**Background**

We supply feed-axis modules to a large machine-tool manufacturer and renegotiate prices every year. We need an AC servo motor that bolts by its flange to a cast-iron machine plate and drives a shaft coupling directly. It has no holding brake. We will take 6,000 a year, at a middle price that leaves room for later savings.

**Goals**

- Give 3 kW, 19 N m continuous at 1500 rpm and 47.5 N m peak, warm as well as cold.
- Work from our 380 V three-phase drive: 7.5 A continuous, 19 A peak.
- Turn smoothly at creep speed, in both directions.
- Carry 1600 N radially, 47 mm in front of the mounting face, together with 800 N axially. Calculated bearing life at 1500 rpm: at least 10,000 h.
- Let the position feedback be replaced with the motor on the machine.

**Constraints**

- Mounting: 180 mm square seat, 152 mm H7 recess 8 mm deep, four M12 screws on a 200 mm circle, fitted from the motor side.
- Coupling: 30 mm bore, occupying 11 to 77 mm in front of the face, with an 8 x 7 x 50 mm key and an M6 end screw.
- At most 260 mm behind the face and 180 mm from shaft axis to connector rim. Apart from the connections on top, the motor must stay within a 200 mm square.
- At most 23 kg.
- The cables plug in from above on M42 x 1.5 threads: four power contacts, fifteen signal contacts. The plugs must not interchange.
- Feedback: 5 V, RS-422, 2500 lines with index and ten-pole commutation signals.
- IP54, 0 to 40 °C ambient, continuous duty without forced air.

The maker has a general motor and metalworking shop with presses, foundry, machining, grinding, moulding, winding, sheet work, welding and coating. Outside firms supply forgings, bearings, magnets, electronics and standard hardware.

# The design

**Torque inside 260 mm**

The rating is consistent: 19 N m at 157 rad/s is 3 kW. The harder demand is to make that torque without a fan, in a body that stops 260 mm behind the mounting face.

I start with a 100 mm stator bore and an 80 mm core. The rated shear at the bore is 19 / (2π × 0.05² × 0.08), about 15 kPa, which is reasonable for a motor cooled through its skin and flange.

A distributed winding gives a smooth field, but its end turns cross each other. With ten poles the pitch at mid-slot is about 38 mm, and I would expect the end turns to stand out about as far. Coils on single teeth stay inside 15.5 mm fences. The distributed winding would add some 45 mm and take this motor from 235 to about 280 mm, so it loses. I use twelve teeth, ten poles and one coil per tooth.

Each coil has 52 turns of 1.4 mm wire, with four coils in series per phase, in star. I estimate 1.44 mWb per pole. At 1000 rpm that gives 4.44 × 83.3 Hz × 208 turns × 0.933 × 1.44 mWb, or 103 V per phase and about 179 V between lines. At 7.5 A the torque is √3 × 179 × 7.5 / 104.7 = 22.2 N m with cold magnets. Warm magnets are weaker, and I estimate 7.0 A for 19 N m, before seal drag and iron loss. Coils of 45 turns of 1.5 mm would fill about the same room but draw 7.0 × 52 / 45 = 8.1 A, more than the drive gives. The current must still be measured on a warm motor. More turns also ask for more voltage, and whether 380 V suffices for peak torque at 1500 rpm has to be worked out.

Twelve slots and ten poles cog every 6°. I split the rotor into two magnet rows offset by 3°, half that period, so the main cogging parts oppose each other. The magnets are NdFeB arcs, 3.9 mm thick in the middle, glued to a 90 mm laminated core under a 0.3 mm glass-fibre band. The radii 45 + 3.9 + 0.3 leave a 0.8 mm gap to the bore.

**A core shrunk into a tube**

A cast pot with an integral flange would save a joint. But 1° of draft over a 153 mm bore is 2.7 mm a side, all to be machined away. An extruded 6063-T6 tube has no draft, and another housing length needs only another saw cut. I choose the tube between two cast shields.

The 165 mm core is shrunk into a 164.75 mm bore, with the housing at 200 °C. Aluminium outgrows steel by 11.5 × 10⁻⁶ × 90 K × 165 mm = 0.17 mm at 110 °C, which leaves 0.08 mm. That grip holds about 1000 N m. Tolerances can reduce the cold fit to 0.17 mm, though, and then almost nothing is left if housing and core are equally hot. Such a pair would rely on the housing running cooler, so an M4 set screw also passes through the housing's top, under the pedestal, and its 2.5 mm point enters a groove in the core. If the grip failed at peak torque, the point would carry 47.5 / 0.081 = 590 N, or 120 MPa in shear and, 1 mm from its root, about 385 MPa in bending, well under the 1400 MPa or so of a 45H screw. Its 1.5 mm of play in the groove can turn the field by 5.3° electrical, which costs 0.4% of the torque. I still want this worst pair tested at peak torque.

Four M6 x 170 screws pass from the rear shield through ports in the extrusion into the front shield. They lie in the flats and side rails, in a pinwheel, and leave the corners free for the customer's M12 screws. An 18 mm socket head clears the round tube by 1.5 mm, so there is no room for a full-size washer. The head bears directly on aluminium, and the tightening torque has to be worked out for that.

The front shield carries the flange, 14 mm thick and solid. I cast it in A356 by gravity, with risers to feed the thick metal. The thinner rear shield, encoder cover and pedestal are pressure die-cast in A380. At 6,000 a year I expect these dies to pay, like the lamination tools and the insulator mould.

**What the coupling does to the bearings**

The bearing centres lie 19 and 158 mm behind the mounting face. With 1600 N acting 47 mm in front, the front bearing takes 1600 × 205 / 139 = 2360 N and the rear one 760 N. Forward thrust is the worse direction, because the 120 N spring washer at the rear bearing adds to the 800 N. The front equivalent load is then about 2.9 kN. A 6208 rated at 29 kN lasts (29 / 2.9)³ million turns, about 11,000 h at 1500 rpm. A 6206 in that place would reach only about 4,000 h, so it serves at the rear.

The front bearing is fixed. A circlip and a collar hold its inner ring, and a 3 mm steel keeper clamps its outer ring, which stands 0.3 mm out of its seat. I estimate at least 1.2 kN of clamping, above the 800 N thrust. The rear bearing floats under a 120 N wave washer, because the housing grows more than the shaft.

Both bearings sit in steel liners. In bare aluminium an 80 mm seat would open by 0.055 mm more than the bearing over 60 K. The liners are pressed in with 0.1 mm and knurled at the mouth, since their own grip in the shield weakens with heat too.

The C45 shaft is weakest in bending at the 29.4 mm relief beside its output shoulder: 1600 N × 36 mm / 2495 mm³ = 23 MPa before the notch effect. At peak torque the key presses on the 3 mm that stands in the hub with 3170 N over 42 mm, or 25 MPa. A notch factor of 3 makes the first 69 MPa, against about 250 MPa for C45 in rotating bending; a steel hub bears about 100 MPa.

**Heat, water and leads**

The winding dissipates about 115 W when warm at 7.0 A. The round housing offers 0.086 m²; at 10 W/m²K and 60 K that sheds only 52 W. The rest, with the iron loss, must leave mainly through the flange into the machine plate. The winding's temperature must be calculated on that basis before release. I pot the winding in filled epoxy to carry heat from the end turns to the core. There is no temperature sensor, so the drive must limit overload from its current record, which the buyer has yet to confirm.

A lip seal closes the shaft, O-rings close both shield joints, and flat gaskets close the cover, pedestal and receptacles. Each gasketed casting seats metal on metal at its screws, which limits the squeeze to 20% and earths the piece.

Three phase leads run from a connection board behind the coils through a grommet into the pedestal. There they loop, so that the power receptacle can be lifted 25 mm for soldering. The earth lead ends on the housing under the pedestal. The encoder lead makes half a turn round the encoder, as slack for lifting the cover. Differently keyed receptacles stop the plugs from being exchanged.

**Setting the electrical zero**

I buy the encoder as a unit with its own bearings. A centre screw draws its hub onto a 1:10 cone on the shaft, and a spring plate holds its body. The hub can land at any angle, so the body must turn by up to half a pole pair, 36° each way. Slots in the feet give 16°, and pads at 30° steps on the rear shield extend that to 46°. Direct current locks the rotor while the body is set.

**Building and servicing it**

The stator is wound, connected, potted, shrunk into the housing and locked by its set screw. The front bearing and keeper go into the front shield, then the rotor, then the circlip. This end is guided into the stator against the magnets' pull. The rear shield and body screws follow, then seal, key, encoder, cover and pedestal.

For service, four screws free the cover and expose the encoder with the motor still mounted. Its hub can stick on the cone, so I order it with an M5 jacking thread, through which the M4 centre screw passes. With that screw and the feet's screws out, an M5 screw presses on a 3 x 12 mm dowel pin, laid in the shaft's end thread, and pushes the hub off. The front bearing needs the rotor out. A failed winding means a new stator and housing together.

**Check against the brief**

- 19 N m at 7.5 A: 22.2 N m cold and about 20.3 N m warm by calculation, before seal drag and iron loss, so to be tested.
- 47.5 N m at 19 A: about 56 N m cold and 52 N m warm by calculation, before saturation, so to be tested. It is not yet shown at 1500 rpm, where the voltage it needs has to be worked out. The loosest shrink fit is to be tested.
- Creep-speed smoothness: to be tested.
- Shaft loads and life: met by calculation for steady loads, about 11,000 h, with little in hand for shocks; grease life is to be tested.
- Feedback signals: met by the bought encoder: 5 V, RS-422, 2500 lines, index, ten-pole U, V, W.
- Feedback replacement on the machine: to be tested. The encoder is within reach, and its hub has a jacking thread, which may raise its price. The axis must also be free to turn while the zero is set.
- Flange, pilot, coupling and plug interfaces: met, with a 180 mm seat, 152 h7 pilot 7 mm high, four 13.5 mm holes on 200 mm, 30 h6 shaft end from 11 to 77 mm, and M42 x 1.5 shells with four and fifteen contacts. The plugs' keyways and pin order are still to be agreed. The shield joint can add an estimated 0.06 mm to the flange's run-out.
- Size: met, 235 of 260 mm behind the face and 162 of 180 mm from axis to connector rim; the rest stays within 180 mm square, against 200 mm.
- Mass: estimated 20 kg against 23 kg; to be weighed.
- IP54 and continuous duty at 40 °C: to be tested, on a metal plate that takes the heat.
- Price: not costed; the price at 6,000 a year and the room for later savings must be worked out.

The shrink fit also draws the housing's ends slightly oval, by an estimated 0.07 to 0.14 mm. The greased shield spigots therefore have to be pushed home over the last 2 mm. The joint centres the rotor closely, but its assembly is still to be tried: if trial housings go together too tightly, the seats must be finish-turned after shrinking.

design.py (build123d, millimetres) builds the pieces and their assembly, and ends with product, the parts list, where each made piece names the folder of its shop programs. Its other words: bodies: what moves as one, the first standing still; joins: how the copies of a body hold; joints: a tree, each at 0 in the pose drawn; cables: drawn only; order: each copy with the way it comes from, and how far; show: about six seconds of the product at work; stands: false if it is held, hung or bolted down; mounted: what a wall, door or bench holds; in_place: wound, tied or threaded where it sits; carries: the load of its use; yearly: how many are made in a year; spec: the ratings, loads, sizes and flows of such a product; drives: what moves each axis; tools: tool points with their payload; tolerances: datums, sizes and fits that matter, by piece. Part 1 of 2:

FILE: design.py
"""AC servo motor, 180 frame: 3 kW, 19 N m, 1500 rpm, 380 V, 7.5 A, IP54, without brake.

Motor frame: z runs along the shaft from the mounting face to the rear, y is up.
"""

import math

from build123d import *


# Common sizes
PITCH = {3: 0.5, 4: 0.7, 5: 0.8, 6: 1.0}  # ISO metric coarse
CLEARANCE = {3: 3.4, 4: 4.5, 5: 5.5, 6: 6.6}
MOUTH = 0.3  # chamfer of a tapped hole
LEAD = 0.5  # lead-in of spigots and seats
STOCK, GRAVITY_STOCK = 0.6, 1.2  # on the machined faces of pressure and gravity die castings
SPIGOT_PLAY = 0.1  # of the encoder cover
SHIELD_PLAY = 0.02  # the shields' spigots centre the rotor: h6 in JS7 seats, 0 to 0.065 of play as turned
CORD, GLAND_DEPTH, GLAND_WIDTH = 2, 1.55, 2.7  # O-rings, squeezed 22%
SMALL_WASHER, BODY_WASHER = (4.1, 7, 1.2), (6.1, 9.9, 1.6)  # DIN 7980 for M4 and M6: bore, outside, thickness

# Flange: IM B5, four holes on PCD 200, pilot 152 h7
FRAME, CORNER_D, FLANGE_T = 180, 228, 14
BOLT_PCD, BOLT_D, BOLT_CHAMFER = 200, 13.5, 1
PILOT_D, PILOT_H = 152, 7
POCKETS, POCKET_R, POCKET_DEPTH, POCKET_RIB, POCKET_BLEND = 6, (39.5, 67.5), 6, 8, 1
SHIELD_WALL, INNER_RIBS, INNER_RIB = 4, 8, 3
SPIGOT_H = 4.5

# Housing
TUBE_D, FLAT_W = 179, 111
RAIL_H, LEDGE_H, LEDGE_W = 16, 2.5, 169
BODY_END = 174
REAR_T = 7  # the rear shield's share of the body
HOUSING_END = BODY_END - REAR_T
HOUSING_L = HOUSING_END - FLANGE_T
EXTRUDED_D, FRONT_BORE, VOID_WALL, VOID_SPAN = 161, 163, 4, (26, 40)
TIE_AT, TIE_HOLE, TIE_L = (FLAT_W / 2 - RAIL_H / 2, 83), 6.8, 170
TIES = [(-TIE_AT[0], TIE_AT[1]), (-TIE_AT[1], -TIE_AT[0]), (TIE_AT[0], -TIE_AT[1]), (TIE_AT[1], TIE_AT[0])]
TIE_THREAD, TIE_TAP, TIE_HEAD, TIE_WIRE, TIE_KEY, TIE_SOCKET = 20, 10, (10, 6), 5.35, 5, 3.3
PLATE_Z, PLATE_L, PLATE_W, PLATE_T = 57, 84, 48, 0.25

# Bearings as bore, outside, width, their steel liners and the seal
FRONT_BEARING, FRONT_BEARING_Z = (40, 80, 18), 10  # 6208, fixed
REAR_BEARING, REAR_BEARING_Z = (30, 62, 16), 150  # 6206, floating
WAVE_OD, WAVE_ID, WAVE_T, WAVE_H, WAVE_FREE = 61.6, 52.3, 0.7, 2.8, 5.5
LINER_WALL, LINER_LIP, LINER_PRESS, LINER_KNURL = 4, 2, 0.1, 8
SEAT_PLAY = 0.04  # the seat closes to the middle of H7 as the liner is pressed in
NIP = 0.3  # the fixed bearing stands this far out of its seat (0.18 at its least width), so the keeper bends and clamps it with 1.2 to 2.1 kN
FRONT_LINER = (FRONT_BEARING[1], 72, FRONT_BEARING[2] - NIP)  # seat, bore of the lip, depth
REAR_LINER = (REAR_BEARING[1], 52, REAR_BEARING[2] + WAVE_H)
KEEPER_Z = FRONT_BEARING_Z + FRONT_BEARING[2]
BOSS_Z = KEEPER_Z - NIP
KEEPER_OD, KEEPER_ID, KEEPER_T, KEEPER_PCD, KEEPER_TAP = 128, 70, 3, 112, 10.5
SEAL_OD, SEAL_W, SEAL_Z, SEAL_STOP_D = 58, 7, -1, 54
TRACK_D = FRONT_BEARING[0] - 0.2  # the 40 seal's track, which the bearing passes without touching

STATOR_OD, STATOR_BORE, STACK_Z, STACK_L, SHEET = 165, 100, 52, 80, 0.5
SHEETS = round(STACK_L / SHEET)
SHRINK_FIT = 0.25  # 0.08 is left at 110 C, which holds over 1000 N m; the housing bears 120 MPa at -20 C, and takes the stator at 200 C
STATOR_OD_BAND = (-0.06, 0.06)  # the blanking die is reground or replaced within these limits
DIMPLE_D, DIMPLE_H = 3, 0.25  # half-sheared interlocks: the die presses each sheet's pegs into the pits of the sheet before
STATOR_DIMPLES, ROTOR_DIMPLES = (78, 6, 7.5), (32, 5, 0)  # radius, number, first angle
TEETH, TOOTH_W, SHOE_X, YOKE_X, SHOE_SLOPE, SLOT_MOUTH, SLOT_R = 12, 14, 53, 72, 30, 3.6, 1
NOTCH_W, NOTCH_DEPTH, PEG_X, PEG_D = 4, 2.5, 76, 3
FILM, FILM_OVER, FILM_LEG = 0.25, 3, 5.2  # at the slot's ends and at its mouth, the way from wire to iron is over 3
CROWN_R, CROWN_WALL, FENCE_T, FENCE_H, FENCE_W = 1, 1.6, 1.6, (11, 15.5), 34
CROWN_H = FILM_OVER + CROWN_R
COIL_X, COIL_GAP, WIRE_D = (53.6, 71), 3.2, 1.4  # the gap between two coils passes the winding needle
TAIL_R, TAIL_ANGLE, TAIL_OVER, TAIL_HOLE = 63.5, 4, 1.2, 1.7
BOARD_R, BOARD_T, LEAD_HOLE = (51, 76.5), 1.6, 2.4  # the connection board lies on the outer fences
PHASE_TEETH, TERMINAL_ANGLES = (0, 8, 4), (75, 135, 105)  # U, V and W each take teeth n, n + 1, n + 6 and n + 7, the middle two reversed
POTTING_OD, POTTING_ID, POTTING_FRONT, POTTING_REAR, POTTING_REAR_D = 160, 100.4, (12.5, 16.5), 20, 156
PHASE_D, SIGNAL_D = 2.6, 4.2  # leads, over their insulation

# Rotor: ten poles in two rows
POLES, SKEW, CORE_OD, CORE_BORE, CORE_PRESS = 10, 3, 90, 46, 0.04
CORE_BORE_BAND = (-0.05, 0.025)  # every punched bore grips the shaft
NUB_W, NUB_H, VENT_D, VENT_PCD, TAB_W, TAB_H = 1.6, 0.8, 9, 66, 5.9, 2.5
MAGNET_MID, MAGNET_EDGE, MAGNET_ARC, BAND_T = 3.9, 1.4, 33.5, 0.3  # leaves a running gap of 0.8
RING_OD, RING_T, RING_PRESS, RING_HOLES, RING_HOLE_D, RING_PCD = 90, 6, 0.1, 10, 5, 78  # the rings keep 0.04 of their grip at 120 C
RING_RELIEF_D, RING_RELIEF = 70, 0.5  # clears the pegs of the outermost sheet

# Shaft: end 30 h6 with a DIN 6885 A key and an M6 end thread
SHAFT_D, SHAFT_TIP, SHOULDER_D, SHOULDER_Z, JOURNAL_Z = 30, -77, 35, -11, -4
KEY_W, KEY_H, KEY_L, KEY_DEPTH, KEY_Z, KEY_ANGLE = 8, 7, 50, 4, -47, -25
END_TAP, KEYWAY = 16, (KEY_L + 0.2, KEY_W - 0.03)  # P9
COLLAR_D, ABUTMENT_D, NECK_D = 50, 38, 20
STUB_Z, STUB_L, STUB_TAP, TAPER_D, TAPER = 180, 12, 8.5, 9, 1 / 10  # the servo encoders' standard cone, 9 mm and 1:10
JOURNAL_PRESS, RELIEF_W, RELIEF_DEPTH = 0.01, 2, 0.3  # k5 journals
K5 = {30: (0.002, 0.011), 40: (0.002, 0.013)}  # ISO 286, over the bearing's bore
CORE_SLOT_W, CORE_SLOT_DEPTH = 6, 3
CORE_SEAT = (STACK_Z - RING_T, STACK_Z + STACK_L + RING_T)
FRONT_CLIP = dict(groove=37.5, slot=1.85, t=1.75, lug=6, back=4.4, hole=2.5, wide=5, gap=5.6)  # DIN 471 40

# Encoder, a bought unit with its spring plate, from the front face of its body
ENCODER_Z, ENCODER_D, ENCODER_H, ENCODER_FLATS, CAP_H = 186, 48, 18, 45, 9
HUB_D, HUB_COLLAR_D, HUB_START, HUB_END, HUB_BORE_L, HUB_PLAY, HUB_WAY = 14, 18, -3, 15, 10, 0.05, 9
HUB_JACK = 5  # jacking thread M5, whose core of 4.2 passes the M4 centre screw
FLEXURE_T, FLEXURE_BEND, FLEXURE_BORE, FLEXURE_SPAN, LEG_W, LEG_L, LEG_LAP = 0.3, 0.6, 26, 51, 16, 9, 7
FLEXURE_OUTER, FOOT_W, TRIM = 33, 9, 16  # the slots in its feet let the body turn by TRIM each way
PAD_ANGLES = [side + step for side in (0, 180) for step in (-30, 0, 30)]  # three pairs of pads make that 46 each way; a pole pair needs 36
FLEXURE_TAP, FOOT_WASHER = 6.5, (3.2, 7, 0.5)
CAP_PEG_D, CAP_PEG_L, CAP_PEG_PCD = 3, 4, 40
PLUG_TONGUE, PLUG_GRIP, PLUG_PRESS, PLUG_Y = (15.4, 3, 2), (16, 2.4, 2.8), 0.04, -20

# Encoder cover, from its joint face
COVER_L, COVER_R = 61, (53, 46.5)
FIN_PITCH, FIN_FIRST, FINS, FIN_T, FIN_R = 18, 144, 15, 4.4, 53.5
SEAT_Z, SEAT_W, SEAT_Y = 34, 55, 75
COVER_WALL, COVER_FLANGE_D, COVER_FLANGE_T, COVER_SPIGOT_D, COVER_SPIGOT_H = 3.2, 132, 5, 100, 5
COVER_PCD, COVER_TAP, SEAT_RIB, SEAT_TAP = 121, 7.4, (7.5, 8.1), 6.1
REBATE_D, REBATE_W, COVER_GASKET_D = 112, 63, 108.6
PIN_D, PIN_L, PIN_DEPTH, PINS = 3, 10, 5, [(-22, 71), (22, 71)]  # they hold the gasket's corners and clock the cover
PIN_WALL, PIN_CHAMFER, PIN_SLOT = 0.6, 0.6, 0.36
# M4 set screw through the housing's top, under the pedestal; its point, as diameter and length, enters a notch of the stator
CORE_SCREW_Z, CORE_SCREW_PROUD, CORE_SCREW_L, CORE_POINT, CORE_KEY = 120, 0.6, 10, (2.5, 2), 2

# Pedestal and receptacles: M42 x 1.5 coupling thread, screws on a 40 square
PEDESTAL_Z, PEDESTAL_W, PEDESTAL_TOP_W, PEDESTAL_H, PEDESTAL_R = 139.5, 55, 53.6, 35.5, 3
FLARE_OUT, FLARE_H, PEDESTAL_BLEND = 5, 8, 1.8
PEDESTAL_WALL, PEDESTAL_BOSS_R, PEDESTAL_TAP, PEDESTAL_PAD_D = 3.5, 7, 7.1, 7.5
RED_GASKET_T, RED_GASKET_GAP = 2, 1.6  # at each gasket the screws seat metal on metal, and that sets a squeeze of 20%
GASKET_T, GASKET_GAP, SPOUT_HOLE, RING_GASKET_D, RING_RECESS_D = 1.5, 1.2, 33, 40, 42
SHELL_W, SHELL_T, SHELL_H, SHELL_SCREWS = 51, 8.2, 35, 40
SHELL_SEAT, SHELL_SEAT_D = 7, 9  # the screws' heads stand in recesses at the flange's corners
BARREL_D, BARREL_PITCH, BARREL_BORE = 42, 1.5, 36.5
# Keys as angle and width. Each plug stops at the other shell's mouth: one lacks the second keyway, the other's are too narrow
POWER_KEYS, SIGNAL_KEYS, KEY_PROUD = [(180, 4.5)], [(180, 2.5), (290, 2.5)], 1.5
SPOUT_D, SPOUT_L, INSERT_D, INSERT_TOP, CUP_L = 30, 7, 26, 14, 5
POWER_PIN_D, POWER_PIN_R, POWER_PIN_TIP, EARTH_PIN_TIP = 3.2, 8, 30.5, 34
SIGNAL_PIN_D, SIGNAL_PIN_R, SIGNAL_PIN_TIP, LEADING_PIN_TIP = 1.6, (8.5, 2.6), 26.5, 32.5
PEDESTAL_Y = FRAME / 2 + RED_GASKET_GAP
POWER_Y = PEDESTAL_Y + PEDESTAL_H
GROMMET_Z, GROMMET_HOLE, GROMMET_GRIP = 154, 14, 8
EARTH_AT, LUG_L, LUG_T, LUG_TUBE = (15, 133), 14, 1.6, 4.2

BASE = (Align.CENTER, Align.CENTER, Align.MIN)
HANG = (Align.CENTER, Align.CENTER, Align.MAX)
DIAGONALS = (45, 135, 225, 315)


def polar(radius, angle):
    return radius * math.cos(math.radians(angle)), radius * math.sin(math.radians(angle))


def turned_by(point, angle):
    """A corner (x, y, radius) turned about the origin."""
    c, s = polar(1, angle)
    return (point[0] * c - point[1] * s, point[0] * s + point[1] * c, *point[2:])


def outline(corners, plane=Plane.XY):
    """A closed sketch through corners (u, v) or (u, v, radius)."""
    with BuildSketch() as sketch:
        with BuildLine():
            Polyline(*[c[:2] for c in corners], close=True)
        make_face()
        for corner in corners:
            if len(corner) == 3:
                fillet(sketch.vertices().sort_by_distance((*corner[:2], 0))[0], corner[2])
    face = sketch.sketch.face()
    return plane * Sketch([face if face.normal_at().Z > 0 else -face])


def section(corners):
    """Half of a round shape, by corners (r, z), to revolve about z."""
    return outline(corners, Plane.XZ)


def drilled_depth(d, depth):
    """Full-diameter depth of the core hole under a blind thread."""
    return round(depth + 1.5 * PITCH[d] + 0.05, 2)


def tapped_hole(d, depth, point=140):
    """A blind thread down from z = 0, with its chamfer and core hole."""
    core, bottom = (d - PITCH[d]) / 2, drilled_depth(d, depth)
    tip = bottom + core / math.tan(math.radians(point / 2))
    with BuildPart() as hole:
        revolve(section([(0, 0), (d / 2 + MOUTH, 0), (d / 2, -MOUTH), (d / 2, -depth), (core, -depth), (core, -bottom), (0, -tip)]), Axis.Z)
    return hole.part


def pocket(sketch, depth, draft, root):
    """The room of cast pockets: the sketch drawn in with draft, with a radius round the floor."""
    with BuildPart() as room:
        extrude(sketch, amount=depth, taper=draft)
        floors = room.faces().filter_by(GeomType.PLANE).filter_by(Axis.Z).group_by(Axis.Z)[-1 if depth > 0 else 0]
        fillet(floors.edges(), root)
    return room.part


def ribbed_ring(radii, ribs, rib, corner, z, bosses=()):
    """The fields of a ring between radial ribs, and round bosses (radius, angle, width, length outward; inward if negative)."""
    with BuildSketch(Plane.XY.offset(z)) as fields:
        Circle(radii[1])
        Circle(radii[0], mode=Mode.SUBTRACT)
        with PolarLocations(radii[1], ribs):
            Rectangle(2 * radii[1], rib, mode=Mode.SUBTRACT)
        for radius, angle, width, length in bosses:
            with Locations(polar(radius + length / 2, angle)):
                SlotCenterToCenter(abs(length), width, rotation=angle, mode=Mode.SUBTRACT)
        fillet(sharp_corners(fields.sketch_local), corner)
    return fields.sketch


def dimple_places(radius, count, first):
    return [polar(radius, first + k * 360 / count) for k in range(count)]


def sharp_corners(sketch):
    """The vertices in which two edges meet at an angle."""
    ends = [(edge @ end, edge % end) for edge in sketch.edges() for end in (0, 1)]
    ways = [(vertex, [way for at, way in ends if (at - here).length < 1e-5]) for vertex in sketch.vertices() for here in [Vector(vertex)]]
    return [vertex for vertex, pair in ways if abs(pair[0].dot(pair[1])) < 0.999]


def body_outline(inset=0.0):
    """Round tube with a flat top and bottom and four side rails; the corners stay open for the mounting bolts."""
    less = 2 * inset
    with BuildSketch() as body:
        Circle(TUBE_D / 2 - inset)
        Rectangle(FLAT_W - less, FRAME - less)
        with GridLocations(0, FLAT_W - RAIL_H, 1, 2):
            Rectangle(FRAME - less, RAIL_H - less)
        with GridLocations(0, FLAT_W - 2 * RAIL_H, 1, 2):
            Rectangle(LEDGE_W - less, 2 * LEDGE_H - less)
        fillet(sharp_corners(body.sketch_local), 0.8)
    return body.sketch


def well_corners(width, inset=0.0):
    """A square opening that leaves a boss at each of a receptacle's screws."""
    side, boss = width / 2 - inset, SHELL_SCREWS / 2 - PEDESTAL_BOSS_R - inset
    return [turned_by(c, a) for a in (0, 90, 180, 270) for c in ((side, boss, 2.2 - inset), (boss, boss, 4 + inset), (boss, side, 2.2 - inset))]


# ---------------------------------------------------------------- shields and housing

FRONT_SEAT_R = FRONT_LINER[0] / 2 + LINER_WALL
FRONT_SEAT_Z = FRONT_BEARING_Z - LINER_LIP
FRONT_FLOOR = POCKET_DEPTH - PILOT_H + SHIELD_WALL
FRONT_SPIGOT_R = (FRONT_BORE - SHIELD_PLAY) / 2
FRONT_RIM = FLANGE_T + SPIGOT_H
# Turned faces, each in the order in which it is cut
PILOT_CUT = [(PILOT_D / 2 - LEAD, -PILOT_H), (PILOT_D / 2, LEAD - PILOT_H), (PILOT_D / 2, 0), (CORNER_D / 2 + 1, 0)]
SEAL_CUT = [(SEAL_OD / 2 + 0.4, -PILOT_H), (SEAL_OD / 2, 1.1 - PILOT_H), (SEAL_OD / 2, SEAL_Z + SEAL_W), (SEAL_STOP_D / 2, SEAL_Z + SEAL_W), (SEAL_STOP_D / 2, FRONT_BEARING_Z)]
FRONT_SPIGOT_CUT = [(FRONT_SPIGOT_R - LEAD, FRONT_RIM), (FRONT_SPIGOT_R, FRONT_RIM - LEAD), (FRONT_SPIGOT_R, FLANGE_T), (CORNER_D / 2 + 1, FLANGE_T)]
FRONT_SEAT_CUT = [(FRONT_SEAT_R + LEAD, BOSS_Z), (FRONT_SEAT_R, BOSS_Z - LEAD), (FRONT_SEAT_R, FRONT_SEAT_Z), (SEAL_STOP_D / 2 - 1, FRONT_SEAT_Z)]
HUB_CORED_Z = 24  # above its core the hub is cast solid, as the foot of the feeder, and is bored out


def front_shield_casting():
    stock = GRAVITY_STOCK
    seal, stop, pilot, spigot = SEAL_OD / 2 - stock, SEAL_STOP_D / 2 - stock, PILOT_D / 2 + stock, FRONT_SPIGOT_R + stock
    top, ledge = BOSS_Z + stock, SEAL_Z + SEAL_W - stock
    with BuildPart() as casting:
        with BuildSketch(Plane.XY.offset(-stock)):
            Rectangle(FRAME, FRAME)
            Circle(CORNER_D / 2, mode=Mode.INTERSECT)
        extrude(amount=FLANGE_T + 2 * stock, taper=1.3)
        Cylinder(PILOT_D / 2, 2 * FRAME, mode=Mode.SUBTRACT)
        revolve(section([
            (seal + 0.2, -PILOT_H), (pilot - 0.2, -PILOT_H), (pilot + 0.1, -stock, 1.6), (spigot + 3, -stock), (spigot + 3, FLANGE_T + stock),
            (spigot + 0.1, FLANGE_T + stock, 1.6), (spigot - 0.1, FRONT_RIM),
            (FRONT_SPIGOT_R - 4.5, FRONT_RIM), (KEEPER_OD / 2 - 1, top), (0, top), (0, HUB_CORED_Z), (stop - 1, HUB_CORED_Z, 4), (stop, ledge), (seal - 0.4, ledge)]), Axis.Z)
        add(pocket(ribbed_ring(POCKET_R, POCKETS, POCKET_RIB, 2.5, -PILOT_H), POCKET_DEPTH, 5, 1.5), mode=Mode.SUBTRACT)
        mouths = casting.faces().sort_by(Axis.Z)[0].inner_wires()
        fillet([edge for mouth in mouths if len(mouth.edges()) > 1 for edge in mouth.edges()], POCKET_BLEND)
        inside = ribbed_ring((FRONT_SEAT_R + 4, FRONT_SPIGOT_R - 3), INNER_RIBS, INNER_RIB, 2.6, top, [(KEEPER_PCD / 2, a, 11, -12) for a in DIAGONALS])
        add(pocket(inside, FRONT_FLOOR - top, 2, 1.2), mode=Mode.SUBTRACT)
    return casting.part


def make_front_shield():
    with BuildPart() as shield:
        add(front_shield_casting())
        revolve(section([*PILOT_CUT, (PILOT_CUT[-1][0], -PILOT_H)]), Axis.Z, mode=Mode.SUBTRACT)
        revolve(section([*SEAL_CUT, (0, FRONT_BEARING_Z), (0, -PILOT_H)]), Axis.Z, mode=Mode.SUBTRACT)
        revolve(section([*FRONT_SPIGOT_CUT, (FRONT_SPIGOT_CUT[-1][0], FRONT_RIM)]), Axis.Z, mode=Mode.SUBTRACT)
        revolve(section([*FRONT_SEAT_CUT, (0, FRONT_SEAT_Z), (0, BOSS_Z)]), Axis.Z, mode=Mode.SUBTRACT)
        split(bisect_by=Plane.XY.offset(BOSS_Z), keep=Keep.BOTTOM)
        with Locations(Plane.XY.rotated((180, 0, 0))), PolarLocations(BOLT_PCD / 2, 4, 45):
            CounterSinkHole(BOLT_D / 2, BOLT_D / 2 + BOLT_CHAMFER, FRAME, 90)
        with Locations(*[(x, y, FLANGE_T) for x, y in TIES]):
            add(tapped_hole(6, TIE_TAP, 118), mode=Mode.SUBTRACT)
        with Locations((0, 0, BOSS_Z)), PolarLocations(KEEPER_PCD / 2, 4, 45):
            add(tapped_hole(5, KEEPER_TAP, 118), mode=Mode.SUBTRACT)
    return shield.part


def housing_profile():
    """The extrusion, with screw ports and voids that keep its walls even."""
    with BuildSketch() as voids:
        with GridLocations(sum(VOID_SPAN), 0, 2, 1):
            Rectangle(VOID_SPAN[1] - VOID_SPAN[0], FRAME - 2 * VOID_WALL + 1)
        Circle(STATOR_OD / 2 + VOID_WALL - 0.5, mode=Mode.SUBTRACT)
        fillet(voids.vertices(), 1.5)
    with BuildSketch() as profile:
        add(body_outline())
        Circle(EXTRUDED_D / 2, mode=Mode.SUBTRACT)
        add(voids.sketch, mode=Mode.SUBTRACT)
        with GridLocations(2 * TIE_AT[0], 2 * TIE_AT[1], 2, 2):
            Circle(TIE_HOLE / 2, mode=Mode.SUBTRACT)
        with GridLocations(2 * TIE_AT[1], 2 * TIE_AT[0], 2, 2):
            Circle(TIE_HOLE / 2, mode=Mode.SUBTRACT)
    return profile.sketch


def gland(bore, face, way):
    """An O-ring's counterbore at a joint face, and the lead-in of the bore behind it."""
    r, floor = bore / 2, face + way * GLAND_DEPTH
    return [(r + GLAND_WIDTH, face), (r + GLAND_WIDTH, floor), (r + 0.3, floor), (r, floor + way * 0.5)]


HOUSING_BORE = STATOR_OD - SHRINK_FIT
HOUSING_FRONT_CUT = gland(FRONT_BORE, 0, 1)
HOUSING_REAR_CUT = [*gland(HOUSING_BORE, HOUSING_L, -1), (HOUSING_BORE / 2, STACK_Z - FLANGE_T), (FRONT_BORE / 2, STACK_Z - FLANGE_T)]


def housing_top(y=FRAME / 2):
    """The flat top, with u across the motor and v the distance from the mounting face, negative."""
    return Plane((0, y, -FLANGE_T), x_dir=(1, 0, 0), z_dir=(0, 1, 0))


def make_housing():
    with BuildPart() as housing:
        extrude(housing_profile(), amount=HOUSING_L)
        revolve(section([(0, HOUSING_L), *HOUSING_REAR_CUT, *HOUSING_FRONT_CUT[::-1], (0, 0)]), Axis.Z, mode=Mode.SUBTRACT)
        with Locations(housing_top()):  # under the pedestal
            with Locations((0, -PEDESTAL_Z)), GridLocations(SHELL_SCREWS, SHELL_SCREWS, 2, 2):
                add(tapped_hole(4, PEDESTAL_TAP, 180), mode=Mode.SUBTRACT)
            with Locations((0, -GROMMET_Z)):
                CounterSinkHole(GROMMET_HOLE / 2, GROMMET_HOLE / 2 + LEAD, 12, 90)
            with Locations((0, -CORE_SCREW_Z)):
                CounterSinkHole(2, 2 + MOUTH, 12, 90)
            with Locations((EARTH_AT[0], -EARTH_AT[1])):
                CounterSinkHole(2, 2 + MOUTH, 12, 90)
    return housing.part


REAR_SEAT_R = REAR_LINER[0] / 2 + LINER_WALL
REAR_BOSS_Z = REAR_BEARING_Z - HOUSING_END
REAR_SEAT_Z = REAR_BOSS_Z + REAR_LINER[2] + LINER_LIP
REAR_SPIGOT_R = (HOUSING_BORE - SHIELD_PLAY) / 2
COVER_SPIGOT_R = (COVER_SPIGOT_D - SPIGOT_PLAY) / 2
COVER_RIM = REAR_T + COVER_SPIGOT_H
PAD_TOP = ENCODER_Z - FLEXURE_T - HOUSING_END
BODY_R = math.hypot(FRAME, FLAT_W) / 2
COVER_SPIGOT_CUT = [(COVER_SPIGOT_R - LEAD, COVER_RIM), (COVER_SPIGOT_R, COVER_RIM - LEAD), (COVER_SPIGOT_R, REAR_T), (BODY_R + 1, REAR_T)]
REAR_SPIGOT_CUT = [(REAR_SPIGOT_R - LEAD, -SPIGOT_H), (REAR_SPIGOT_R, LEAD - SPIGOT_H), (REAR_SPIGOT_R, 0), (BODY_R + 1, 0)]
REAR_SEAT_CUT = [(REAR_SEAT_R + LEAD, REAR_BOSS_Z), (REAR_SEAT_R, REAR_BOSS_Z + LEAD), (REAR_SEAT_R, REAR_SEAT_Z), (REAR_SEAT_R - 8, REAR_SEAT_Z)]


def rear_shield_casting():
    seat, spigot, ring, hole = REAR_SEAT_R - STOCK, REAR_SPIGOT_R + STOCK, COVER_SPIGOT_R + STOCK, NECK_D / 2 + 1.5
    with BuildPart() as casting:
        loft([Pos(0, 0, -STOCK) * body_outline(), Pos(0, 0, REAR_T + STOCK) * body_outline(0.24)], ruled=True)
        Cylinder(REAR_SPIGOT_R, 2 * FRAME, mode=Mode.SUBTRACT)
        revolve(section([
            (seat + 0.2, REAR_BOSS_Z), (seat + 4.6, REAR_BOSS_Z, 0.8), (seat + 5.1, -SPIGOT_H, 0.8), (spigot - 0.1, -SPIGOT_H), (spigot + 0.1, -STOCK, 0.8),
            (spigot + 2, -STOCK), (spigot + 2, REAR_T + STOCK), (ring + 0.1, REAR_T + STOCK, 0.8), (ring - 0.1, COVER_RIM), (ring - 3.8, COVER_RIM, 0.8), (ring - 4.2, REAR_T + STOCK, 1),
            (hole + 0.3, REAR_T + STOCK), (hole, REAR_SEAT_Z + 0.4), (seat - 7.5, REAR_SEAT_Z + 0.4), (seat - 6.5, REAR_SEAT_Z - STOCK), (seat - 0.6, REAR_SEAT_Z - STOCK, 0.8)]), Axis.Z)
        bosses = [(COVER_PCD / 2, a, 8.5, -1) for a in DIAGONALS] + [(math.hypot(x, y), math.degrees(math.atan2(y, x)), 6.5, 8) for x, y in PINS]
        inside = ribbed_ring((seat + 6.5, REAR_SPIGOT_R - 3.5), INNER_RIBS, INNER_RIB, 2.2, -SPIGOT_H, bosses)
        add(pocket(inside, SPIGOT_H + REAR_T - SHIELD_WALL, 3.5, 1.2), mode=Mode.SUBTRACT)
        with Locations(*[(*polar(FLEXURE_OUTER, a), REAR_T) for a in PAD_ANGLES]):
            Cone(4.1, 3.6, PAD_TOP + STOCK - REAR_T, align=BASE)
    return casting.part


def make_rear_shield():
    with BuildPart() as shield:
        add(rear_shield_casting())
        revolve(section([*COVER_SPIGOT_CUT, (BODY_R + 1, COVER_RIM)]), Axis.Z, mode=Mode.SUBTRACT)
        revolve(section([*REAR_SPIGOT_CUT, (BODY_R + 1, -SPIGOT_H)]), Axis.Z, mode=Mode.SUBTRACT)
        revolve(section([*REAR_SEAT_CUT, (REAR_SEAT_CUT[-1][0], REAR_BOSS_Z)]), Axis.Z, mode=Mode.SUBTRACT)
        split(bisect_by=Plane.XY.offset(PAD_TOP), keep=Keep.BOTTOM)
        with Locations(*TIES):
            Hole(CLEARANCE[6] / 2)
        with Locations((0, 0, REAR_T)), PolarLocations(COVER_PCD / 2, 4, 45):
            add(tapped_hole(4, COVER_TAP), mode=Mode.SUBTRACT)
        with Locations(*[(*polar(FLEXURE_OUTER, a), PAD_TOP) for a in PAD_ANGLES]):
            add(tapped_hole(3, FLEXURE_TAP), mode=Mode.SUBTRACT)
        with Locations(*[(x, y, REAR_T) for x, y in PINS]):
            CounterSinkHole(PIN_D / 2, PIN_D / 2 + MOUTH, PIN_DEPTH, 90)
    return shield.part


def liner_contours(seat, lip, depth):
    """Outside and inside of a bearing liner, from its mouth down to the back of its lip at z = 0."""
    outer, inner, top = seat / 2 + LINER_WALL + LINER_PRESS / 2, (seat + SEAT_PLAY) / 2, LINER_LIP + depth
    return [(outer - 0.3, top), (outer, top - 0.3), (outer, 1.2), (outer - 0.6, 0)], [(inner + LEAD, top), (inner, top - LEAD), (inner, LINER_LIP), (lip / 2, LINER_LIP), (lip / 2, 0)]


def bearing_liner(sizes):
    outside, inside = liner_contours(*sizes)
    with BuildPart() as liner:
        revolve(section(outside + inside[::-1]), Axis.Z)
    return liner.part


def make_front_liner():
    return bearing_liner(FRONT_LINER)


def make_rear_liner():
    return bearing_liner(REAR_LINER)


def make_bearing_keeper():
    with BuildPart() as keeper:
        with BuildSketch():
            Circle(KEEPER_OD / 2)
            Circle(KEEPER_ID / 2, mode=Mode.SUBTRACT)
            with PolarLocations(KEEPER_PCD / 2, 4, 45):
                Circle(CLEARANCE[5] / 2, mode=Mode.SUBTRACT)
        extrude(amount=KEEPER_T)
    return keeper.part


def make_rating_plate():
    """Curved to the tube; it lies on z = 0 along its middle, its length along y."""
    with BuildPart() as plate:
        with BuildSketch(Plane.XZ):
            with Locations((0, -TUBE_D / 2)):
                Circle(TUBE_D / 2 + PLATE_T)
                Circle(TUBE_D / 2, mode=Mode.SUBTRACT)
            Rectangle(PLATE_W, PLATE_W, mode=Mode.INTERSECT)
        extrude(amount=PLATE_L / 2, both=True)
    return plate.part


def make_body_screw():
    """A through bolt with the head of ISO 4762 M6; the shank keeps the wire's size."""
    head, high = TIE_HEAD[0] / 2, TIE_HEAD[1]
    with BuildPart() as screw:
        revolve(section([(0, -TIE_L), (3, -TIE_L), (3, TIE_THREAD - TIE_L), (TIE_WIRE / 2, TIE_THREAD - TIE_L), (TIE_WIRE / 2, 0), (head, 0), (head, high - 0.6), (head - 0.6, high), (0, high)]), Axis.Z)
        with BuildSketch(Plane.XY.offset(high)):
            RegularPolygon(TIE_KEY / 2, 6, major_radius=False)
        extrude(amount=-TIE_SOCKET, mode=Mode.SUBTRACT)
    return screw.part


# ---------------------------------------------------------------- cover and pedestal

# The gasket's rebate and the seat for the spigot
COVER_CUT = [(REBATE_D / 2, 0), (REBATE_D / 2, GASKET_GAP), (COVER_SPIGOT_D / 2 + LEAD, GASKET_GAP), (COVER_SPIGOT_D / 2, GASKET_GAP + LEAD),
             (COVER_SPIGOT_D / 2, COVER_SPIGOT_H), (COVER_SPIGOT_D / 2 - 1.5, COVER_SPIGOT_H + 1.5)]


def seat_plane(y):
    return Plane((0, y, SEAT_Z), x_dir=(1, 0, 0), z_dir=(0, 1, 0))


def seat_tunnel(inset=0.0):
    """Section of the room under the receptacle's seat, with a rib for the screws on each side."""
    wall, under, roof = SEAT_W / 2 - COVER_WALL - inset, SEAT_Y - SEAT_RIB[1] - inset, SEAT_Y - COVER_WALL - inset
    side = [(wall, 0), (wall, under, 1.8 - inset), (wall - SEAT_RIB[0], under, 1 + inset), (wall - SEAT_RIB[0], roof, 1.8 - inset)]
    return side + [(-c[0], *c[1:]) for c in side[::-1]]


def cover_room():
    mouth, end = COVER_SPIGOT_D / 2 - STOCK, COVER_L - COVER_WALL
    with BuildPart() as room:
        revolve(section([(0, -STOCK), (mouth + 0.2, -STOCK), (mouth - 0.2, COVER_FLANGE_T + 4), (COVER_R[1] - COVER_WALL + 0.4, end, 1.5), (0, end)]), Axis.Z)
        loft([outline(seat_tunnel(), Plane.XY.offset(-STOCK)), outline(seat_tunnel(1.1), Plane.XY.offset(end))], ruled=True)
    return room.part


def cover_casting():
    with BuildPart() as casting:
        with BuildSketch(Plane.XY.offset(-STOCK)):
            Rectangle(SEAT_W, SEAT_Y + STOCK + 0.6, align=(Align.CENTER, Align.MIN))
        extrude(amount=COVER_L + STOCK, taper=0.7)
        fillet(casting.faces().sort_by(Axis.Z)[-1].edges().group_by(Axis.Y)[1], 2)
        revolve(section([(0, -STOCK), (COVER_FLANGE_D / 2, -STOCK), (COVER_FLANGE_D / 2 - 0.3, COVER_FLANGE_T, 0.8), (COVER_R[0], COVER_FLANGE_T, 1.5), (COVER_R[1], COVER_L), (0, COVER_L)]), Axis.Z)
        with BuildSketch(Plane.XY.offset(COVER_FLANGE_T - 1)):
            with PolarLocations(FIN_R - 8, FINS, FIN_FIRST, FINS * FIN_PITCH):
                SlotOverall(16, FIN_T)
        extrude(amount=COVER_L - COVER_FLANGE_T + 1, taper=0.7)
        add(cover_room(), mode=Mode.SUBTRACT)
    return casting.part


def make_encoder_cover():
    with BuildPart() as cover:
        add(cover_casting())
        split(bisect_by=Plane.XY, keep=Keep.TOP)
        split(bisect_by=seat_plane(SEAT_Y), keep=Keep.BOTTOM)
        revolve(section([(0, 0), *COVER_CUT, (0, COVER_CUT[-1][1])]), Axis.Z, mode=Mode.SUBTRACT)
        Box(REBATE_W, FRAME / 2, GASKET_GAP, align=(Align.CENTER, Align.MIN, Align.MIN), mode=Mode.SUBTRACT)
        with PolarLocations(COVER_PCD / 2, 4, 45):
            Cylinder(CLEARANCE[4] / 2, COVER_FLANGE_T + 1, align=BASE, mode=Mode.SUBTRACT)
        with Locations(*[Location((x, y, GASKET_GAP), (180, 0, 0)) for x, y in PINS]):
            CounterSinkHole(CLEARANCE[PIN_D] / 2, CLEARANCE[PIN_D] / 2 + MOUTH, PIN_L - PIN_DEPTH, 90)
        with Locations(seat_plane(SEAT_Y)):
            CounterBoreHole(SPOUT_HOLE / 2, RING_RECESS_D / 2, GASKET_GAP, 12)
            with GridLocations(SHELL_SCREWS, SHELL_SCREWS, 2, 2):  # blind, because they lie outside the gasket
                add(tapped_hole(4, SEAT_TAP, 180), mode=Mode.SUBTRACT)
    return cover.part


def make_cover_gasket():
    with BuildPart() as gasket:
        with BuildSketch() as flat:
            Circle(COVER_GASKET_D / 2)
            Rectangle(SEAT_W, SEAT_Y, align=(Align.CENTER, Align.MIN))
            Circle(COVER_SPIGOT_D / 2 + LEAD, mode=Mode.SUBTRACT)
            add(outline(seat_tunnel()), mode=Mode.SUBTRACT)
            fillet(sharp_corners(flat.sketch_local), 1)
            with Locations(*PINS):
                Circle(PIN_D / 2, mode=Mode.SUBTRACT)
        extrude(amount=GASKET_T)
    return gasket.part


PEDESTAL_FOOT = -RED_GASKET_GAP - STOCK  # as cast
PEDESTAL_CORED_Z = 8  # where the core pins of the screw holes meet


def pedestal_room():
    width = PEDESTAL_W - 2 * PEDESTAL_WALL
    with BuildPart() as room:
        loft([outline(well_corners(width), Plane.XY.offset(PEDESTAL_FOOT)), outline(well_corners(width, 0.95), Plane.XY.offset(PEDESTAL_H - PEDESTAL_WALL))], ruled=True)
        fillet(room.faces().sort_by(Axis.Z)[-1].edges(), 0.9)
    return room.part


def pedestal_casting():
    """The gasket's face lies in z = 0; the flared foot points to -x, the front."""
    waist, top = PEDESTAL_W - (PEDESTAL_W - PEDESTAL_TOP_W) * FLARE_H / PEDESTAL_H, PEDESTAL_H + STOCK
    with BuildPart() as casting:
        for z, width, flare in ((PEDESTAL_FOOT, PEDESTAL_W + 0.2, FLARE_OUT), (0, PEDESTAL_W, FLARE_OUT), (FLARE_H, waist, 0), (top, PEDESTAL_TOP_W, 0)):
            with BuildSketch(Plane.XY.offset(z)), Locations((-flare / 2, 0)):
                RectangleRounded(width + flare, width, PEDESTAL_R)
        loft(ruled=True)
        fillet(casting.faces().sort_by(Axis.Z)[-1].edges(), PEDESTAL_BLEND)
        add(pedestal_room(), mode=Mode.SUBTRACT)
        with Locations((0, 0, PEDESTAL_H - PEDESTAL_WALL)):
            Cone(SPOUT_HOLE / 2, SPOUT_HOLE / 2 + 0.35, PEDESTAL_WALL + STOCK, align=BASE, mode=Mode.SUBTRACT)
        with Locations((0, 0, PEDESTAL_CORED_Z)), GridLocations(SHELL_SCREWS, SHELL_SCREWS, 2, 2):
            Cone(2.1, 1.55, PEDESTAL_CORED_Z - PEDESTAL_FOOT, align=HANG, mode=Mode.SUBTRACT)
            Cone(2.5, 3.45, top - PEDESTAL_CORED_Z, align=BASE, mode=Mode.SUBTRACT)
    return casting.part


def make_pedestal():
    with BuildPart() as pedestal:
        add(pedestal_casting())
        split(bisect_by=Plane.XY, keep=Keep.TOP)
        split(bisect_by=Plane.XY.offset(PEDESTAL_H), keep=Keep.BOTTOM)
        with GridLocations(SHELL_SCREWS, SHELL_SCREWS, 2, 2):  # pads that stand on the housing through the gasket
            Cylinder(PEDESTAL_PAD_D / 2, RED_GASKET_GAP, align=HANG)
            Hole(CLEARANCE[4] / 2)
        with Locations((0, 0, PEDESTAL_H)):
            Cylinder(RING_RECESS_D / 2, GASKET_GAP, align=HANG, mode=Mode.SUBTRACT)
    return pedestal.part


def make_pedestal_gasket():
    with BuildPart() as gasket:
        with BuildSketch():
            with Locations((-FLARE_OUT / 2, 0)):
                RectangleRounded(PEDESTAL_W + FLARE_OUT + 0.4, PEDESTAL_W + 0.4, PEDESTAL_R)
            add(outline(well_corners(PEDESTAL_W - 2 * PEDESTAL_WALL)), mode=Mode.SUBTRACT)
            with GridLocations(SHELL_SCREWS, SHELL_SCREWS, 2, 2):
                Circle((PEDESTAL_PAD_D + 0.5) / 2, mode=Mode.SUBTRACT)
        extrude(amount=RED_GASKET_T)
    return gasket.part


def make_receptacle_gasket():
    with BuildPart() as gasket:
        Cylinder(RING_GASKET_D / 2, GASKET_T, align=BASE)
        Hole(SPOUT_HOLE / 2)
    return gasket.part


# ---------------------------------------------------------------- stator

TOOTH_ANGLE = 360 / TEETH


def on_shoe(length):
    """A point on the back of a pole shoe, this far from the tooth's flank."""
    dy, dx = polar(length, SHOE_SLOPE)
    return SHOE_X - dx, TOOTH_W / 2 + dy


def slot_corners():
    """The slot between the first two teeth; its mouth runs out into the bore."""
    half = TOOTH_ANGLE / 2
    root, further = turned_by(on_shoe(0), -half), turned_by(on_shoe(1), -half)
    lip = root[0] + (further[0] - root[0]) * (-SLOT_MOUTH / 2 - root[1]) / (further[1] - root[1])
    side = [(STATOR_BORE / 2 - 2, -SLOT_MOUTH / 2, 0.5), (lip, -SLOT_MOUTH / 2, 0.5), (*root, SLOT_R), turned_by((YOKE_X, TOOTH_W / 2, SLOT_R), -half)]
    corners = [*side, (YOKE_X / polar(1, half)[0], 0, SLOT_R), *[(x, -y, r) for x, y, r in side[::-1]]]
    return [turned_by(c, half) for c in corners]


def notch_corners():
    """A groove in the back of the first tooth, by which the winder and the shrinking fixture clock the stack; the top one takes the core screw's point."""
    inner, outer = STATOR_OD / 2 - NOTCH_DEPTH, STATOR_OD / 2 + 0.6
    return [(inner, -NOTCH_W / 2, 0.3), (outer, -NOTCH_W / 2, 0.3), (outer, NOTCH_W / 2, 0.3), (inner, NOTCH_W / 2, 0.3)]


def make_stator_lamination():
    with BuildPart() as lamination:
        with BuildSketch():
            Circle(STATOR_OD / 2)
            Circle(STATOR_BORE / 2, mode=Mode.SUBTRACT)
            with PolarLocations(0, TEETH):
                add(outline(slot_corners()), mode=Mode.SUBTRACT)
                add(outline(notch_corners()), mode=Mode.SUBTRACT)
            with PolarLocations(PEG_X, TEETH):
                Circle(PEG_D / 2, mode=Mode.SUBTRACT)
        extrude(amount=SHEET)
        with Locations(*dimple_places(*STATOR_DIMPLES)):
            Cylinder(DIMPLE_D / 2, SHEET + DIMPLE_H, align=BASE)
            Cylinder(DIMPLE_D / 2, DIMPLE_H, align=BASE, mode=Mode.SUBTRACT)
    return lamination.part


def film_line(off):
    """Corners along shoe, flank and yoke of the slot that lies on the x axis, this far off the iron."""
    half, tip, across, flank, bend = TOOTH_ANGLE / 2, on_shoe(FILM_LEG), polar(off, SHOE_SLOPE), TOOTH_W / 2 + off, SLOT_R - off
    side = [(tip[0] + across[0], tip[1] + across[1]), (SHOE_X + off * math.tan(math.radians(45 - SHOE_SLOPE / 2)), flank, bend), (YOKE_X - off, flank, bend)]
    side = [turned_by(c, -half) for c in side]
    return [*side, ((YOKE_X - off) / polar(1, half)[0], 0, bend), *[(c[0], -c[1], *c[2:]) for c in side[::-1]]]


def make_slot_liner():
    """Lines a whole slot in one piece, from lip to lip; z = 0 is its middle."""
    with BuildPart() as liner:
        extrude(outline(film_line(0) + film_line(FILM)[::-1]), amount=STACK_L / 2 + FILM_OVER, both=True)
    return liner.part


def crown_rooms():
    """Two pockets in the crown's underside, which keep its walls even."""
    length = (YOKE_X - SHOE_X - 2 * CROWN_WALL) / 2
    with BuildSketch() as mouths:
        with Locations(((SHOE_X + YOKE_X) / 2, 0)), GridLocations(length + CROWN_WALL, 0, 2, 1):
            RectangleRounded(length, TOOTH_W - 2 * CROWN_WALL, 1)
    return pocket(mouths.sketch, CROWN_H - CROWN_WALL, 2, 0.5)


def make_tooth_insulator():
    """Lies on a tooth's end at z = 0; its crown rises past the liners, two fences keep the end turns, a peg locates it in the yoke."""
    wing = on_shoe(4)
    side = [on_shoe(0), wing, (wing[0] - 1.15, wing[1] - 0.65), (SHOE_X - 1.4, TOOTH_W / 2 - 0.4)]
    with BuildPart() as insulator:
        with Locations(((SHOE_X + YOKE_X) / 2, 0)):
            Box(YOKE_X - SHOE_X + 1, TOOTH_W - 0.1, CROWN_H, align=BASE)
        fillet(insulator.edges().filter_by(Axis.X).group_by(Axis.Z)[-1], CROWN_R)
        extrude(outline(side + [(x, -y) for x, y in side[::-1]]), amount=FENCE_H[0], taper=0.8)
        with BuildSketch(), Locations((YOKE_X + FENCE_T / 2, 0)):
            Rectangle(FENCE_T, FENCE_W)
        extrude(amount=FENCE_H[1], taper=0.7)
        with BuildSketch():
            with Locations((PEG_X, 0)):
                RectangleRounded(6, 8, 1)
        extrude(amount=FENCE_T)
        with Locations((PEG_X, 0)):
            Cone(PEG_D / 2 - 0.1, PEG_D / 2 - 0.05, 3, align=HANG)
        chamfer(insulator.edges().sort_by(Axis.Z)[0], 0.3)
        add(crown_rooms(), mode=Mode.SUBTRACT)
    return insulator.part


def coil_build(x):
    """Thickness of the winding at this distance from the axis."""
    return x * math.tan(math.radians(TOOTH_ANGLE / 2)) - COIL_GAP / 2 - TOOTH_W / 2 - FILM


def tail(tooth, end):
    """The angle of a coil's start (-1) or finish (1) tail."""
    return tooth * TOOTH_ANGLE + end * TAIL_ANGLE


def coil_envelope():
    with BuildPart() as envelope:
        for x in COIL_X:
            with BuildSketch(Plane.YZ.offset(x)):
                RectangleRounded(TOOTH_W + 2 * (FILM + coil_build(x)), STACK_L + 2 * (CROWN_H + coil_build(x)), coil_build(x) + CROWN_R)
        loft()
        with Locations(*[(*polar(TAIL_R, tail(0, end)), STACK_L / 2) for end in (-1, 1)]):
            Cylinder(WIRE_D / 2, FENCE_H[1] + BOARD_T + TAIL_OVER, align=BASE)
    return envelope.part


def make_coil():
    """The turns on one tooth, with their start and finish tails; z = 0 is its middle."""
    with BuildPart() as coil:
        add(coil_envelope())
        with BuildSketch(Plane.YZ):
            RectangleRounded(TOOTH_W + 2 * FILM, STACK_L + 2 * CROWN_H, CROWN_R)
        extrude(amount=STATOR_OD, mode=Mode.SUBTRACT)
    return coil.part


TERMINALS = [polar(TAIL_R, a) for a in TERMINAL_ANGLES]


def make_connection_board():
    """Its tracks put the four coils of each phase in series, close the star, and bring U, V and W to their leads."""
    with BuildPart() as board:
        Cylinder(BOARD_R[1], BOARD_T, align=BASE)
        Hole(BOARD_R[0])
        with Locations(*[polar(TAIL_R, tail(tooth, end)) for tooth in range(TEETH) for end in (-1, 1)]):
            Hole(TAIL_HOLE / 2)
        with Locations(*TERMINALS):
            Hole(LEAD_HOLE / 2)
    return board.part


ENDS = (Location(), Rot(180, 0, 0))


def make_potting():
    """Resin round the end turns, the connection board and all its joints, and between the coils; z = 0 is the stack's middle."""
    face, bore, rim, neck = STACK_L / 2, POTTING_ID / 2, POTTING_OD / 2, POTTING_REAR_D / 2
    front, rear = [-face - over for over in POTTING_FRONT], face + POTTING_REAR
    with BuildPart() as potting:
        revolve(section([(bore, -face), (bore, front[0]), (COIL_X[1] - 1, front[1]), (rim - 1.5, front[1]), (rim, front[1] + 1.5), (rim, -face)]), Axis.Z)
        revolve(section([(bore, face), (rim, face), (rim, rear - 10), (neck, rear - 8), (neck, rear - 1), (neck - 1, rear), (bore + 1, rear), (bore, rear - 1)]), Axis.Z)
        with BuildSketch(), PolarLocations((bore + YOKE_X) / 2 + 1, TEETH, TOOTH_ANGLE / 2):
            Rectangle(YOKE_X - bore + 1, COIL_GAP - 0.2)
        extrude(amount=face, both=True)
        insulator = Pos(0, 0, face) * (make_tooth_insulator() + crown_rooms())
        with PolarLocations(0, TEETH):
            add(coil_envelope() + [end * insulator for end in ENDS], mode=Mode.SUBTRACT)
        with PolarLocations(0, TEETH, TOOTH_ANGLE / 2):
            add(make_slot_liner(), mode=Mode.SUBTRACT)
        with Locations(*[(x, y, face) for x, y in dimple_places(*STATOR_DIMPLES)]):
            Cylinder(DIMPLE_D / 2, DIMPLE_H, align=BASE, mode=Mode.SUBTRACT)
        with BuildSketch(Plane.XY.offset(face + FENCE_H[1])):
            Circle(BOARD_R[1])
            Circle(BOARD_R[0], mode=Mode.SUBTRACT)
        extrude(amount=BOARD_T, mode=Mode.SUBTRACT)
        with Locations(*[(x, y, rear) for x, y in TERMINALS]):
            Cylinder(PHASE_D / 2 + 0.1, POTTING_REAR - FENCE_H[1], align=HANG, mode=Mode.SUBTRACT)
    return potting.part


# ---------------------------------------------------------------- rotor


def shaft_front_contour(grind=0):
    """From the tip to the collar; grind is the stock that stays on the ground seats."""
    end, shoulder, track, journal = SHAFT_D / 2 + grind, SHOULDER_D / 2, TRACK_D / 2 + grind, (FRONT_BEARING[0] + JOURNAL_PRESS) / 2 + grind
    return [(end - 0.7 - grind, SHAFT_TIP), (end, SHAFT_TIP + 0.7 + grind), (end, SHOULDER_Z), (shoulder - 1, SHOULDER_Z), (shoulder, SHOULDER_Z + 1), (shoulder, JOURNAL_Z),
            (track - 0.6 - grind, JOURNAL_Z), (track, JOURNAL_Z + 1.5 + 2.5 * grind), (track, FRONT_BEARING_Z - 1), (journal, FRONT_BEARING_Z + 1), (journal, KEEPER_Z),
            (COLLAR_D / 2 - LEAD, KEEPER_Z), (COLLAR_D / 2, KEEPER_Z + LEAD), (COLLAR_D / 2, CORE_SEAT[0])]


def taper_radius(z):
    """Of the encoder's cone, which has its named size at the hub's mouth."""
    return (TAPER_D - TAPER * (z - ENCODER_Z - HUB_START)) / 2


def shaft_rear_contour(grind=0):
    """From the encoder's stub to the collar."""
    journal, seat = (REAR_BEARING[0] + JOURNAL_PRESS) / 2 + grind, (CORE_BORE + CORE_PRESS) / 2 + grind
    end, journal_end, seat_end = STUB_Z + STUB_L, REAR_BEARING_Z + REAR_BEARING[2] + 1, CORE_SEAT[1] + 2
    stub = [(taper_radius(end) - LEAD, end), *[(taper_radius(z) + grind, z) for z in (end - LEAD - grind, STUB_Z)]]
    return [*stub, (NECK_D / 2 - LEAD, STUB_Z), (NECK_D / 2, STUB_Z - LEAD), (NECK_D / 2, journal_end),
            (journal - LEAD - grind, journal_end), (journal, journal_end - 1 - 2 * grind), (journal, REAR_BEARING_Z), (ABUTMENT_D / 2 - LEAD, REAR_BEARING_Z),
            (ABUTMENT_D / 2, REAR_BEARING_Z - LEAD), (ABUTMENT_D / 2, seat_end), (seat - 0.6 - grind, seat_end), (seat, seat_end - 1.8 - 3 * grind), (seat, CORE_SEAT[0]), (COLLAR_D / 2, CORE_SEAT[0])]


# Grinding reliefs and the circlip's groove: floor diameter, start, width
FRONT_GROOVES = [(SHAFT_D - 2 * RELIEF_DEPTH, SHOULDER_Z - RELIEF_W, RELIEF_W), (FRONT_CLIP["groove"], FRONT_BEARING_Z - FRONT_CLIP["slot"], FRONT_CLIP["slot"]),
                 (FRONT_BEARING[0] - 2 * RELIEF_DEPTH, KEEPER_Z - RELIEF_W, RELIEF_W)]
REAR_GROOVES = [(TAPER_D - 2 * RELIEF_DEPTH, STUB_Z, RELIEF_W), (REAR_BEARING[0] - 2 * RELIEF_DEPTH, REAR_BEARING_Z, RELIEF_W), (CORE_BORE - 2 * RELIEF_DEPTH, CORE_SEAT[0], RELIEF_W)]

CORE_SLOT = (STACK_Z, CORE_SEAT[1] + 6)  # centres of its round ends


def groove_section(d, start, width):
    return section([(d / 2, start), (d / 2 + 3, start), (d / 2 + 3, start + width), (d / 2, start + width)])


def make_shaft():
    with BuildPart() as shaft:
        revolve(section([(0, SHAFT_TIP), *shaft_front_contour(), *shaft_rear_contour()[-2::-1], (0, STUB_Z + STUB_L)]), Axis.Z)
        for groove in FRONT_GROOVES + REAR_GROOVES:
            revolve(groove_section(*groove), Axis.Z, mode=Mode.SUBTRACT)
        with BuildSketch(Plane.YZ.offset(SHAFT_D / 2 - KEY_DEPTH)), Locations((0, KEY_Z)):
            SlotOverall(*KEYWAY, rotation=90)
        extrude(amount=KEY_H, mode=Mode.SUBTRACT)
        with BuildSketch(Plane.YZ.offset(CORE_BORE / 2 - CORE_SLOT_DEPTH)), Locations((0, sum(CORE_SLOT) / 2)):
            SlotCenterToCenter(CORE_SLOT[1] - CORE_SLOT[0], CORE_SLOT_W, rotation=90)
        extrude(amount=KEY_H, mode=Mode.SUBTRACT)
        with Locations(Location((0, 0, SHAFT_TIP), (180, 0, 0))):
            add(tapped_hole(6, END_TAP), mode=Mode.SUBTRACT)
        with Locations((0, 0, STUB_Z + STUB_L)):
            add(tapped_hole(4, STUB_TAP), mode=Mode.SUBTRACT)
    return shaft.part


def make_rotor_lamination():
    """The poles stand half the skew off the tab, so that the second stack, turned over, is offset by the whole."""
    with BuildPart() as lamination:
        with BuildSketch():
            Circle(CORE_OD / 2)
            with PolarLocations(CORE_OD / 2, POLES, (360 / POLES + SKEW) / 2):
                Trapezoid(NUB_W + 0.4, 2 * NUB_H, 70, rotation=-90)
            Circle(CORE_BORE / 2, mode=Mode.SUBTRACT)
            with Locations((CORE_BORE / 2, 0)):
                RectangleRounded(2 * TAB_H, TAB_W, 0.5)
            with PolarLocations(VENT_PCD / 2, POLES, 180 / POLES):
                Circle(VENT_D / 2, mode=Mode.SUBTRACT)
        extrude(amount=SHEET)
        with Locations(*dimple_places(*ROTOR_DIMPLES)):
            Cylinder(DIMPLE_D / 2, SHEET + DIMPLE_H, align=BASE)
            Cylinder(DIMPLE_D / 2, DIMPLE_H, align=BASE, mode=Mode.SUBTRACT)
    return lamination.part


def make_magnet():
    core, half = CORE_OD / 2, MAGNET_ARC / 2
    with BuildPart() as magnet:
        with BuildSketch():
            with BuildLine():
                ThreePointArc(polar(core, -half), (core, 0), polar(core, half))
                Line(polar(core, half), polar(core + MAGNET_EDGE, half))
                ThreePointArc(polar(core + MAGNET_EDGE, half), (core + MAGNET_MID, 0), polar(core + MAGNET_EDGE, -half))
                Line(polar(core + MAGNET_EDGE, -half), polar(core, -half))
            make_face()
        extrude(amount=STACK_L / 2, dir=(0, 0, 1))
    return magnet.part


def make_magnet_band():
    with BuildPart() as band:
        Cylinder(CORE_OD / 2 + MAGNET_MID + BAND_T, STACK_L, align=BASE)
        Hole(CORE_OD / 2 + MAGNET_MID)
    return band.part


RING_BORE_R = (CORE_BORE + CORE_PRESS - RING_PRESS) / 2
RING_RIM = [(RING_OD / 2 - LEAD, 0), (RING_OD / 2, LEAD), (RING_OD / 2, RING_T - LEAD), (RING_OD / 2 - LEAD, RING_T)]
RING_INSIDE = [(RING_RELIEF_D / 2 + RING_RELIEF, 0), (RING_RELIEF_D / 2, RING_RELIEF), (RING_BORE_R + LEAD, RING_RELIEF), (RING_BORE_R, RING_RELIEF + LEAD),
               (RING_BORE_R, RING_T - LEAD), (RING_BORE_R + LEAD, RING_T)]


def make_balance_ring():  # its rim bears on the core at z = 0, its holes take the balancing putty
    with BuildPart() as ring:
        revolve(section(RING_RIM + RING_INSIDE[::-1]), Axis.Z)
        with PolarLocations(RING_PCD / 2, RING_HOLES):
            Hole(RING_HOLE_D / 2)
    return ring.part


# ---------------------------------------------------------------- encoder
# It comes aligned and tested; its preloaded bearings, disc, optics and board are not drawn


def make_encoder_body():
    with BuildPart() as body:
        Cylinder(ENCODER_D / 2, ENCODER_H, align=BASE)
        chamfer(body.edges().sort_by(Axis.Z)[0], LEAD)
        Hole(HUB_WAY / 2)
        Cylinder((HUB_D + HUB_PLAY) / 2, HUB_END + HUB_PLAY, align=BASE, mode=Mode.SUBTRACT)
        with Locations((0, 0, HUB_END / 2)):
            Cylinder((HUB_COLLAR_D + HUB_PLAY) / 2, HUB_END / 2 + 2 * HUB_PLAY, mode=Mode.SUBTRACT)
        with PolarLocations(ENCODER_FLATS / 2, 2, 90):
            Box(ENCODER_D, ENCODER_D, LEG_LAP + 1, align=(Align.MIN, Align.CENTER, Align.MIN), mode=Mode.SUBTRACT)
        with Locations((0, 0, ENCODER_H)), PolarLocations(CAP_PEG_PCD / 2, 2):
            Hole(CAP_PEG_D / 2, CAP_PEG_L + LEAD)
    return body.part


def make_encoder_hub():
    """The centre screw draws it onto the shaft's cone, which centres it and drives it."""
    floor = HUB_START + HUB_BORE_L
    cone = [(taper_radius(ENCODER_Z + z), z) for z in (floor, HUB_START + MOUTH)]
    with BuildPart() as hub:
        with Locations((0, 0, HUB_START)):
            Cylinder(HUB_D / 2, HUB_END - HUB_START, align=BASE)
        with Locations((0, 0, HUB_END / 2)):
            Cylinder(HUB_COLLAR_D / 2, HUB_END / 2)
        revolve(section([(0, floor), *cone, (TAPER_D / 2 + MOUTH, HUB_START), (0, HUB_START)]), Axis.Z, mode=Mode.SUBTRACT)
        Hole(HUB_JACK / 2)
    return hub.part


def make_encoder_cap():
    """Two pegs hold it on the body. Its socket faces -y, with a groove at one side that keys the plug."""
    with BuildPart() as cap:
        Cylinder(ENCODER_D / 2, CAP_H, align=BASE)
        fillet(cap.edges().sort_by(Axis.Z)[-1], 1.5)
        Hole(HUB_WAY / 2)
        with PolarLocations(CAP_PEG_PCD / 2, 2):
            Cylinder(CAP_PEG_D / 2, CAP_PEG_L, align=HANG)
        with Locations((0, PLUG_Y, CAP_H / 2)):
            Box(PLUG_GRIP[0] + 4, ENCODER_D, CAP_H / 2, align=(Align.CENTER, Align.MAX, Align.CENTER), mode=Mode.SUBTRACT)
            add(plug_tongue(PLUG_PRESS), mode=Mode.SUBTRACT)
    return cap.part
